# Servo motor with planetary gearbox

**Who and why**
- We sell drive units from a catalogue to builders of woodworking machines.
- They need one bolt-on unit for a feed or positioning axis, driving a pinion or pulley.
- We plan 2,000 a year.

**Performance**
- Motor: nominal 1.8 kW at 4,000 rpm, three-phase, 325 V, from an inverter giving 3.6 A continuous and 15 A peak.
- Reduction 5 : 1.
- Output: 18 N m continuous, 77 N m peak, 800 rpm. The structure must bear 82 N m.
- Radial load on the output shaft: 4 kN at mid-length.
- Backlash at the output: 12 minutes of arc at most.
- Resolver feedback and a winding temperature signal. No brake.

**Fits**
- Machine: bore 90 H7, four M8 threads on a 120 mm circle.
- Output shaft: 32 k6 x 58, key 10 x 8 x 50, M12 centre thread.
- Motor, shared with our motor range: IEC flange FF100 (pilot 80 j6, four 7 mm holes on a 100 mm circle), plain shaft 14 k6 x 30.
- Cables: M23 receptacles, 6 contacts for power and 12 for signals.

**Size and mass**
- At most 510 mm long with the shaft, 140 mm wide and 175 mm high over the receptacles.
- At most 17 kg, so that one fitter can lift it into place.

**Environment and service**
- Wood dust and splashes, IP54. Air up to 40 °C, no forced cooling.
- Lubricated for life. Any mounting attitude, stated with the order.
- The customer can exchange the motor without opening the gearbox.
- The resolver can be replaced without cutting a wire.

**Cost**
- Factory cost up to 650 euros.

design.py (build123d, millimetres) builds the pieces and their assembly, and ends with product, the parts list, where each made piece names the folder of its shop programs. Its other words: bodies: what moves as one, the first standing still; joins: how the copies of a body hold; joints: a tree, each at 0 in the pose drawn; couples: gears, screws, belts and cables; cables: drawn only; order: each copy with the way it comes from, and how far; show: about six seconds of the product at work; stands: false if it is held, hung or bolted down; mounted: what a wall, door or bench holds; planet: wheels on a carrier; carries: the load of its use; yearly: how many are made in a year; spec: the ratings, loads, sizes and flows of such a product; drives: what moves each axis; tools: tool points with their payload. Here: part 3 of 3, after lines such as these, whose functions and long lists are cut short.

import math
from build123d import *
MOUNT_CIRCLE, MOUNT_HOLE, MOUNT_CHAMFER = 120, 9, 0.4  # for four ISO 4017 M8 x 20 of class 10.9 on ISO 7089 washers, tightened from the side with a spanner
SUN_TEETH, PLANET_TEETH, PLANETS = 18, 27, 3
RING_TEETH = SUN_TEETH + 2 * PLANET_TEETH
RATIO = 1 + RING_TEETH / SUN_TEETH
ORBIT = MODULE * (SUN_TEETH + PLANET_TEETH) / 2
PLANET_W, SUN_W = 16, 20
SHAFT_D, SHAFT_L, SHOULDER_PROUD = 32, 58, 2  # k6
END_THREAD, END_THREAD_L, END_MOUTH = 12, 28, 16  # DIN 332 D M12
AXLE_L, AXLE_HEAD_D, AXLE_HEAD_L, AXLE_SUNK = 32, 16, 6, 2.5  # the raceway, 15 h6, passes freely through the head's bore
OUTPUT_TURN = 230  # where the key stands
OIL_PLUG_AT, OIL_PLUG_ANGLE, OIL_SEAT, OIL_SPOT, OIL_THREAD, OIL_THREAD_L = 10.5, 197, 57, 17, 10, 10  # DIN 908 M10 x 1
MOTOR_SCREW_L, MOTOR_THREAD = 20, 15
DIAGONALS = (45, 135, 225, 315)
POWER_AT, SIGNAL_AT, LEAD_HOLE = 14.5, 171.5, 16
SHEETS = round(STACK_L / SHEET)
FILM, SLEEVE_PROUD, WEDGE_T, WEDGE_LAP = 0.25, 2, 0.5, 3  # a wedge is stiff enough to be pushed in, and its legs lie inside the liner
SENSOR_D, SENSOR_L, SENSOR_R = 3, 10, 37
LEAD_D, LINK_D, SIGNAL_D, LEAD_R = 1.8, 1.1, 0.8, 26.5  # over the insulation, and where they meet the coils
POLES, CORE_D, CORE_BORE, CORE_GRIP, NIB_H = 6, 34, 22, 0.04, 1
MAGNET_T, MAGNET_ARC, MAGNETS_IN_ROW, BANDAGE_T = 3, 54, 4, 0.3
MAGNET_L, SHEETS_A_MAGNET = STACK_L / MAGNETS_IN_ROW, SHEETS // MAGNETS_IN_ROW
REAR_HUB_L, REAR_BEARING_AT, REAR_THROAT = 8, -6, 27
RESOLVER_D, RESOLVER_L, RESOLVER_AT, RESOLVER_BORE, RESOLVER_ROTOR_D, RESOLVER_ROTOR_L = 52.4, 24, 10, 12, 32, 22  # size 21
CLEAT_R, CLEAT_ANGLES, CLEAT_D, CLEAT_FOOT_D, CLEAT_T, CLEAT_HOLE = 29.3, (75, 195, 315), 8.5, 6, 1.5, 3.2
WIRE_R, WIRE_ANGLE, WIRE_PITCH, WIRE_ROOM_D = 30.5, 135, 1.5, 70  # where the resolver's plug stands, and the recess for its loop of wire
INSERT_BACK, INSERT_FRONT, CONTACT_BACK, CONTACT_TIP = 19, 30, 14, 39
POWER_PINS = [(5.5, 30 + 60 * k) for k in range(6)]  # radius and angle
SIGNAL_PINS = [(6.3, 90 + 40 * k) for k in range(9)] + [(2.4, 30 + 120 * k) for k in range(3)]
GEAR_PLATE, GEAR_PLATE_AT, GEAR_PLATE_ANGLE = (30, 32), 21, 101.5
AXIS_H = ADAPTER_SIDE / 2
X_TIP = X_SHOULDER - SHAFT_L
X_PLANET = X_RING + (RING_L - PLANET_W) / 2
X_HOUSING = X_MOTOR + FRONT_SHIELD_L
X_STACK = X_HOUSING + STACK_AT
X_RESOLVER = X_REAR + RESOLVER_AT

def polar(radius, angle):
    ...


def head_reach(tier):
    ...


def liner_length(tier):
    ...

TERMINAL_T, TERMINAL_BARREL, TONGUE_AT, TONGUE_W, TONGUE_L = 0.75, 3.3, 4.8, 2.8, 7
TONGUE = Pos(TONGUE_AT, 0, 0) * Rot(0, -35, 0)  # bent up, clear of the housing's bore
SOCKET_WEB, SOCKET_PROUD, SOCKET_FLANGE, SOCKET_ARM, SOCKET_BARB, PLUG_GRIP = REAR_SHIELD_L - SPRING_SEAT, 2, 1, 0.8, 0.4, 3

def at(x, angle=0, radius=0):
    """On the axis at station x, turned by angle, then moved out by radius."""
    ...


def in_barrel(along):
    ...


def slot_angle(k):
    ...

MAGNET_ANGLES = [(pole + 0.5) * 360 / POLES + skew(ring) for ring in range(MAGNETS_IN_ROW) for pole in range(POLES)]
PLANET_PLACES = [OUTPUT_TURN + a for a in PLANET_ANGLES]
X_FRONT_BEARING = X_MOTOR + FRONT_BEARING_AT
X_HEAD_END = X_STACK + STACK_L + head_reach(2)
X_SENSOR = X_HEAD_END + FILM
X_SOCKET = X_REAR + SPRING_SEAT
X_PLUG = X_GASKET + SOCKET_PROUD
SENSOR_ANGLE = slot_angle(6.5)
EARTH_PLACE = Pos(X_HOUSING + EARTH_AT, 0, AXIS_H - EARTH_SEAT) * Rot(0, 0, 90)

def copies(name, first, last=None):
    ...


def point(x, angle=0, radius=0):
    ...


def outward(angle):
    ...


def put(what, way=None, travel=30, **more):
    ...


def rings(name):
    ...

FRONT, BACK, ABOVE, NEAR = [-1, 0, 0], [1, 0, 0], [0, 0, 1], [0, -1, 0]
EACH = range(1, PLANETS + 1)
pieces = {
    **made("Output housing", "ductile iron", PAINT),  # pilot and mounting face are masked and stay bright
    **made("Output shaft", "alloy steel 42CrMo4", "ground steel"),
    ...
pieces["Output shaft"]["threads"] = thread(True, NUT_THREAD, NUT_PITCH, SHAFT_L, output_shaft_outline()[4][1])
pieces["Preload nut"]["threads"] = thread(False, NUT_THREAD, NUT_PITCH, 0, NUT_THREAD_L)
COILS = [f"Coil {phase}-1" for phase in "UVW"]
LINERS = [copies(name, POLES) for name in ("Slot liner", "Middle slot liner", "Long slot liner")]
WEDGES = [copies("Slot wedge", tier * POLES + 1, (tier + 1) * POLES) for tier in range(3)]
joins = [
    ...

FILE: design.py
    *[[cup, "Output housing-1", "press"] for cup in copies("Output bearing cup", 2)],
    *[[cone, "Output shaft-1", "press"] for cone in copies("Output bearing cone", 2)],
    *[[f"Needle bearing cup-{k}", f"Planet-{k}", "press"] for k in EACH],
    *[[f"Planet axle-{k}", "Output shaft-1", "press"] for k in EACH],
    *[[dowel, "Ring gear-1", "press"] for dowel in copies("Dowel", 2)],
    ["Sun gear-1", "Input shaft-1", "press"],
    ["Input bearing inner ring-1", "Input shaft-1", "press"],
    ["Input bearing O-ring-1", "Input bearing outer ring-1", "press"],  # only squeezed, by 20%: the bearing floats in it
    ["Input bearing O-ring-1", "Input housing-1", "press"],
    ["Input seal-1", "Input housing-1", "press"],
    ["Clamp ring-1", "Input shaft-1", "clamp"],
    ["Input shaft-1", "Reducing sleeve-1", "clamp"],
    ["Reducing sleeve-1", "Motor shaft-1", "clamp"],  # the one clamp screw closes ring, hub and sleeve together
    ["Gearbox plate-1", "Input housing-1", "glue"],
    ["Motor plate-1", "Motor housing-1", "glue"],
    ["Front bearing inner ring-1", "Motor shaft-1", "press"],
    ["Front bearing outer ring-1", "Front shield-1", "press"],
    ["Rear bearing inner ring-1", "Motor shaft-1", "press"],
    ["Bearing O-ring-1", "Rear bearing outer ring-1", "press"],  # only squeezed, by 20%: the bearing can still slide under its spring
    ["Bearing O-ring-1", "Rear shield-1", "press"],
    ["Resolver socket-1", "Rear shield-1", "snap"],
    ["Resolver plug-1", "Resolver socket-1", "press"],
    *[[ring, "Motor shaft-1", "press"] for ring in ("Front balance ring-1", "Balance ring-1")],
    *[[f"{kind} lamination-{k}", f"{kind} lamination-{k + 1}", "glue"] for kind in ("Stator", "Rotor") for k in range(1, SHEETS)],  # bonding varnish
    *[[f"Rotor lamination-{k}", "Motor shaft-1", "press"] for k in (1, SHEETS // 2, SHEETS)],  # the whole core is pressed on; three sheets are named
    # Each magnet is glued to all the sheets under it, and the bandage to all the magnets; one of each is named
    *[[f"Magnet-{k + 1}", f"Rotor lamination-{k // POLES * SHEETS_A_MAGNET + SHEETS_A_MAGNET // 2}", "glue"] for k in range(POLES * MAGNETS_IN_ROW)],
    ["Rotor bandage-1", "Magnet-1", "glue"],
    # The whole stack is shrunk in, and bonded all over its outside with a retaining adhesive for 180 C; three sheets are named
    *[[f"Stator lamination-{k}", "Motor housing-1", kind] for k, kind in ((1, "glue"), (SHEETS // 2, "glue"), (SHEETS, "press"))],
    # Impregnating resin bonds stack, insulation, coils and sensor wherever they touch; one neighbour of each is named
    *[[liner, "Stator lamination-1", "glue"] for liners in LINERS for liner in liners],
    *[[coil, liners[0], "glue"] for coil, liners in zip(COILS, LINERS)],
    *[[wedge, coil, "glue"] for coil, wedges in zip(COILS, WEDGES) for wedge in wedges],
    *[[barrier, COILS[k // 2], "glue"] for k, barrier in enumerate(copies("Phase barrier", 4))],
    *[[film, "Coil W-1", "glue"] for film in (*copies("Head sleeve", 2), "Head cover-1")],
    ["Temperature sensor-1", "Head cover-1", "glue"],
]


def connector_order(kind, contacts, first):
    # Flange and head come as one, and the head is swivelled aside for each screw; here it goes on after them
    return [put(f"Connector O-ring-{first}", ABOVE, 10), put(f"{kind} connector flange-1", ABOVE, 10), put(copies("Connector screw", 4 * first - 3, 4 * first), ABOVE, 20),
            {"group": f"{kind} head", "steps": [put(f"{kind} connector shell-1"), put(f"{kind} connector sleeve-1", NEAR, 10), put(f"{kind} connector insert-1", NEAR, 25),
                                                put(copies(f"{kind} contact", contacts), NEAR, 30)]},
            put(f"@{kind} head", ABOVE, 12)]


# The screws of case, adapter, shields and cleats get a medium thread lock
order = [
    {"group": "stator", "steps": [
        put("Stator lamination-1"), *[put(sheet, BACK, 2) for sheet in copies("Stator lamination", 2, SHEETS)],
        put(sum(LINERS, []), BACK, 2 * liner_length(2)),
        put(COILS[0], in_place="wound"), put("Phase barrier-1", FRONT, 15), put("Phase barrier-2", BACK, 15),
        put(COILS[1], in_place="wound"), put("Phase barrier-3", FRONT, 15), put("Phase barrier-4", BACK, 15),
        put(COILS[2], in_place="wound"), put(sum(WEDGES, []), BACK, 2 * liner_length(2)),
        put("Head cover-1", BACK, 10), put("Temperature sensor-1", BACK, 10), put("Head sleeve-1", FRONT, 30), put("Head sleeve-2", BACK, 30)]},
    {"group": "front end", "steps": [put("Front shield-1"), put(rings("Front bearing"), BACK, 25), put("Bore circlip-2", BACK, 10)]},
    # The core is baked in a nest that clocks each pack by its nibs, then reamed, and pressed on as one
    {"group": "core", "steps": [put("Rotor lamination-1"), *[put(sheet, BACK, 2) for sheet in copies("Rotor lamination", 2, SHEETS)]]},
    {"group": "rotor", "steps": [
        put("Motor shaft-1"), put("Front balance ring-1", BACK, 200), put("@core", BACK, 190),
        *[put(f"Magnet-{k + 1}", outward(a), 10) for k, a in enumerate(MAGNET_ANGLES)],  # magnetised once the bandage is on
        put("Balance ring-1", BACK, 80), put("Rotor bandage-1", in_place="wound"), put(rings("Rear bearing"), BACK, 50),
        put("@front end", FRONT, 60), put("Motor shaft circlip-1", FRONT, 35)]},
    {"group": "rear end", "steps": [put("Rear shield-1"), put("Wave spring-1", FRONT, 20), put("Bearing O-ring-1", FRONT, 15), put("Resolver socket-1", FRONT, 25)]},
    {"group": "motor", "steps": [
        put("Motor housing-1"), put("@stator", FRONT, 180),  # the housing is at 150 C while the stator, coated with adhesive, goes in
        # Earth and both connectors are wired while the housing is open at both ends; no lead is fast to a shield but by the snap-in socket
        put("Earth terminal-1", path=[[0, 0, 5], [-20, 0, 0]]), put("Earth washer-1", ABOVE, 100), put("Earth screw-1", ABOVE, 105),
        *connector_order("Power", len(POWER_PINS), 1), *connector_order("Signal", len(SIGNAL_PINS), 2),
        put("@rotor", FRONT, 230), put(copies("Front shield screw", 4), FRONT, 35),
        put("@rear end", BACK, 50), put(copies("Rear shield screw", 4), BACK, 30),
        put("Resolver rotor-1", BACK, 30), put("Resolver nut-1", BACK, 10), put("Resolver stator-1", BACK, 30),
        *[put(f"Resolver cleat-{k + 1}", outward(a), 25) for k, a in enumerate(CLEAT_ANGLES)], put(copies("Cleat screw", 3), BACK, 35), put("Resolver plug-1", BACK, 30),
        put("Cover gasket-1", BACK, 30), put("Rear cover-1", BACK, 30), put(copies("Cover screw", 4), BACK, 40),
        put("Motor plate-1", ABOVE, 10), put("Connector cap-1", NEAR, 25)]},
    *[{"group": f"planet {k}", "steps": [put(f"Planet-{k}"), put([f"Needle bearing cup-{k}", f"Needle bearing needles-{k}"], BACK, 20),
                                         put(f"Thrust washer-{2 * k - 1}", FRONT, 5), put(f"Thrust washer-{2 * k}", BACK, 5)]} for k in EACH],
    {"group": "carrier", "steps": [
        put("Output shaft-1"), put("Output bearing cone-2", FRONT, 120), put("Bearing spacer-1", FRONT, 100),
        # Grease holds the washers on their planet, and a fork centres the three until the axle's point is through
        *[put(f"@planet {k}", outward(a), 35) for k, a in zip(EACH, PLANET_PLACES)], put(copies("Planet axle", PLANETS), BACK, AXLE_L + 5),
        put(copies("Axle circlip", PLANETS), BACK, 10)]},
    {"group": "sun shaft", "steps": [
        put("Input shaft-1"), put("Sun gear-1", FRONT, 25), put(rings("Input bearing"), BACK, 50), put("Input shaft circlip-1", BACK, 35)]},
    {"group": "input", "steps": [
        put("Input housing-1"), put("Input bearing O-ring-1", FRONT, 30), put("@sun shaft", FRONT, 65), put("Bore circlip-1", FRONT, 40), put("Input seal-1", BACK, 30), put("Case O-ring-2", FRONT, 25)]},
    put("Output housing-1"), put("Output bearing cup-1", FRONT, 35), put("Output bearing cup-2", BACK, 35), put("@carrier", BACK, 130),
    put("Output bearing cone-1", FRONT, 95), put("Preload nut-1", FRONT, 75), put("Output seal-1", FRONT, 70),
    put("Case O-ring-1", BACK, 35), put("Ring gear-1", BACK, 35), put(copies("Dowel", 2), BACK, 40), put("@input", BACK, 35), put(copies("Case screw", 4), BACK, 80),
    put("Oil plug ring-1", outward(OIL_PLUG_ANGLE), 10), put("Oil plug-1", outward(OIL_PLUG_ANGLE), 15),  # after the oil, ISO VG 220: 50 ml for a unit that lies, 80 ml for an upright one, whose cones are also greased if its shaft points up; it is no piece here
    put("Reducing sleeve-1", BACK, 30), put("Clamp ring-1", BACK, 20), put("Hub circlip-1", BACK, 10), put("Clamp screw-1", NEAR, 40),
    put("Adapter plate-1", BACK, 25), put(copies("Adapter screw", 4), BACK, 40),
    put("@motor", BACK, 35), *[put(f"Motor screw-{k + 1}", path=[[MOTOR_SCREW_L + 2, 0, 0], [0, *(round(v, 3) for v in polar(30, a))]]) for k, a in enumerate(DIAGONALS)],
    put("Access plug-1", NEAR, 12),  # the clamp screw, loose until now, is first tightened through its hole
    put("Parallel key-1", outward(OUTPUT_TURN), 10), put("Gearbox plate-1", outward(GEAR_PLATE_ANGLE), 10),
]


def wire(d, colour, *way):
    """A fixed wire through these corners, each bent to more than three diameters."""
    way = [Vector(p) for p in way]
    runs = [(b - a).normalized() for a, b in zip(way, way[1:])]
    through = [(way[0], runs[0])]
    for corner, before, after in zip(way[1:], runs, runs[1:]):
        tangent = 3.3 * d * math.tan(math.radians(before.get_angle(after)) / 2)
        through += [(corner - before * tangent, before), (corner + after * tangent, after)]
    through.append((way[-1], runs[-1]))
    return {"d": d, "finish": f"{colour} plastic", "through": [["frame", [round(v, 2) for v in p], [round(v, 3) for v in run]] for p, run in through]}


def from_contact(along, pin, y):
    """A contact's crimp end, and the corner in the elbow where its wire turns down."""
    end = (in_barrel(along) * Pos(*polar(*pin), CONTACT_BACK)).position
    return end, (end.X, y, end.Z)


def inside(x, y, z):
    return x, y, AXIS_H + z


def to_coil(k, x, radius=LEAD_R):
    """From station x straight to the front end of the coil side in slot k."""
    return point(x, slot_angle(k), radius), point(X_STACK - head_reach((0, 2, 1)[k % 3]), slot_angle(k), radius)

def star_link(one, other, radius):
    x = X_STACK - head_reach(2) - 4
    return wire(LINK_D, "#efe6cc", *to_coil(one, x, radius)[::-1], *to_coil(other, x, radius))


def at_plug(k, x, radius=WIRE_R):
    """In line with the kth of its six ways."""
    return (at(x, WIRE_ANGLE, radius) * Pos(0, (k - 2.5) * WIRE_PITCH)).position


def socket_wire(k, pin, colour):
    """From the signal connector the long way round the rear shield's hub, which gives the slack to draw the shield."""
    x = X_HEAD_END + SLEEVE_PROUD + 1 + k * (SIGNAL_D + 0.1)
    lap = x + REAR_HUB_L
    return wire(SIGNAL_D, colour, *from_contact(SIGNAL_AT, SIGNAL_PINS[pin - 1], 0.45 * polar(*SIGNAL_PINS[pin - 1])[1] + 1), inside(x, 0, 44), inside(x, 0, 34),
                *[point(lap, a, WIRE_R) for a in range(45, WIRE_ANGLE - 360, -45)], at_plug(k, lap), at_plug(k, X_SOCKET - SOCKET_FLANGE))


def resolver_wire(k, colour):
    top, winding = X_RESOLVER + RESOLVER_L + 2.5, RESOLVER_D / 2 - 6.5
    return wire(SIGNAL_D, colour, at_plug(k, X_PLUG + PLUG_GRIP), at_plug(k, top), at_plug(k, top, winding), at_plug(k, X_RESOLVER + RESOLVER_L - 1, winding))


def sensor_wire(side, pin, colour):
    lead = lambda along: (at(X_SENSOR + SENSOR_D / 2, SENSOR_ANGLE, SENSOR_R) * Pos(0, -along, 0.6 * side)).position
    bend = lead(SENSOR_L / 2 + 3)
    x = bend.X + SLEEVE_PROUD
    return wire(SIGNAL_D, colour, *from_contact(SIGNAL_AT, SIGNAL_PINS[pin - 1], -3.5), inside(x, -4.5, 64), inside(x, -4.5, 39), bend, lead(SENSOR_L / 2))


X_LEADS = X_HOUSING + POWER_AT - 1.5
EARTH_PIN, U_PIN, V_PIN, W_PIN = POWER_PINS[2:]
X_NEAR_LEADS = X_HOUSING + POWER_AT + polar(*EARTH_PIN)[0]
EARTH_WAY = [*[point(X_NEAR_LEADS, a, 37) for a in (40, 10, -20)], *[(EARTH_PLACE * TONGUE * Pos(TONGUE_L + along, 0, TERMINAL_BARREL / 2)).position for along in (11, -4)]]
RESOLVER_WAYS = ((4, "red"), (2, "#f0e6a0"), (5, "black"), (1, "#f0b0b0"), (6, "yellow"), (7, "blue"))

# The inverter stands in a cabinet
# Motor rail: inverter on 400 V mains, 560 V link; 325 V, 200 Hz, 3.6 A rated and 15 A peak. Power contacts 4, 5 and 6, of 28 A, and leads of 1 mm2 to U, V and W, in star
# Protection: fuses, current limit and thermal trip belong to the inverter's cabinet
# Earth: the power connector's earth contact, between 2 and 4, to its own screw in the housing; bare joint faces and their screws earth the rest. The brake's contacts 1 and 2 stay free
# Resolver: 7 V, 10 kHz, 50 mA from the inverter on signal contacts 1 and 2; cosine on 4 and 5 and sine on 6 and 7 to its resolver input; all six through socket and plug in the rear shield
# Winding sensor: 1 mA on contacts 11 and 12 from the inverter's thermal trip, which is set to 150 C. All signal wires have PTFE insulation for 1000 V
# Stop: the machine's stop button cuts the motor rail through the inverter's safe torque off
cables = [
    wire(LEAD_D, "brown", *from_contact(POWER_AT, U_PIN, 0.5), inside(X_NEAR_LEADS, 0.5, 30), *to_coil(3, X_NEAR_LEADS)),
    wire(LEAD_D, "black", *from_contact(POWER_AT, V_PIN, 0), *to_coil(5, X_LEADS)),
    wire(LEAD_D, "grey", *from_contact(POWER_AT, W_PIN, -3), inside(X_LEADS, -4, 46), inside(X_LEADS, -4, 36), *to_coil(7, X_LEADS)),
    wire(LEAD_D, "#8fbf30", *from_contact(POWER_AT, EARTH_PIN, 3.5), inside(X_NEAR_LEADS, 3.5, 37), *EARTH_WAY),
    star_link(12, 14, LEAD_R - 1.5), star_link(14, 16, LEAD_R + 0.5),
    *[socket_wire(k, pin, colour) for k, (pin, colour) in enumerate(RESOLVER_WAYS)],
    *[resolver_wire(k, colour) for k, (_, colour) in enumerate(RESOLVER_WAYS)],
    sensor_wire(-1, 11, "white"), sensor_wire(1, 12, "brown"),
]

product = {
    "name": "Servo motor with planetary gearbox",
    "yearly": 2000,
    "pieces": pieces,
    "bodies": {  # balls, rollers, needles and cages move with one of their rings
        "frame": ["Output housing-1"],
        "output": ["Output shaft-1", "Parallel key-1", "Preload nut-1", *copies("Output bearing cone", 2), "Bearing spacer-1", *copies("Planet axle", PLANETS), *copies("Axle circlip", PLANETS),
                   *copies("Thrust washer", 2 * PLANETS), *copies("Needle bearing needles", PLANETS)],
        "rotor": ["Motor shaft-1", *copies("Rotor lamination", SHEETS), *copies("Magnet", POLES * MAGNETS_IN_ROW), "Rotor bandage-1", "Front balance ring-1", "Balance ring-1",
                  "Front bearing inner ring-1", "Rear bearing inner ring-1", "Motor shaft circlip-1", "Resolver rotor-1", "Resolver nut-1", "Reducing sleeve-1", "Clamp ring-1",
                  "Clamp screw-1", "Hub circlip-1", "Input shaft-1", "Input bearing inner ring-1", "Input shaft circlip-1", "Sun gear-1"],
        **{f"planet {k}": [f"Planet-{k}", f"Needle bearing cup-{k}"] for k in EACH},
    },
    "joins": joins,
    "joints": [
        {"name": "output", "type": "hinge", "on": "frame", "moves": "output", "at": point(0), "axis": BACK},
        {"name": "rotor", "type": "hinge", "on": "frame", "moves": "rotor", "at": point(X_FRONT_BEARING), "axis": BACK},
        *[{"name": f"planet {k}", "type": "hinge", "on": "output", "moves": f"planet {k}", "at": point(X_PLANET + PLANET_W / 2, a, ORBIT), "axis": BACK} for k, a in zip(EACH, PLANET_PLACES)],
    ],
    "couples": [
        {"follows": "rotor", "drive": "output", "ratio": RATIO, "between": ["Sun gear-1", "Planet-1"], "planet": True},
        *[{"follows": f"planet {k}", "drive": "output", "ratio": -RING_TEETH / PLANET_TEETH, "between": [f"Planet-{k}", "Ring gear-1"], "planet": True} for k in EACH],
    ],
    # 4.2 N m rated and 17 peak at the motor, through 5 : 1, less the losses of meshes, seals and bearings; 4000 rpm at the motor
    "drives": [{"joint": "output", "by": ["Coil U-1", "Magnet-1"], "rated": 18, "peak": 77, "speed": 4800, "brake": False}],
    "tools": [{"on": "Output shaft-1", "at": point(X_TIP + SHAFT_L / 2), "payload_kg": 400}],  # it lifts nothing: this is the radial load of 4 kN at mid-shaft
    "carries": [{"on": ["Output shaft-1"], "newtons": 4000}],
    "cables": cables,
    "order": order,
    "show": [{"move": {"output": 360}, "seconds": 2}, {"move": {"output": 180}, "seconds": 1}, {"move": {"output": 900}, "seconds": 2, "steady": True}, {"move": {"output": 720}, "seconds": 1}],
    "stands": False,
    "mounted": ["Output housing-1"],
    "spec": {
        "size": [461, 126, 156],
        "grams": 14000,
        "mates": [["Output housing-1", f"PCD {MOUNT_CIRCLE}"], ["Output shaft-1", f"M{END_THREAD}"]],
        "volts": 325, "watts": 1800, "ip": 54,
        "loads": [{"joint": "output", "newton_metres": 82}],
    },
}
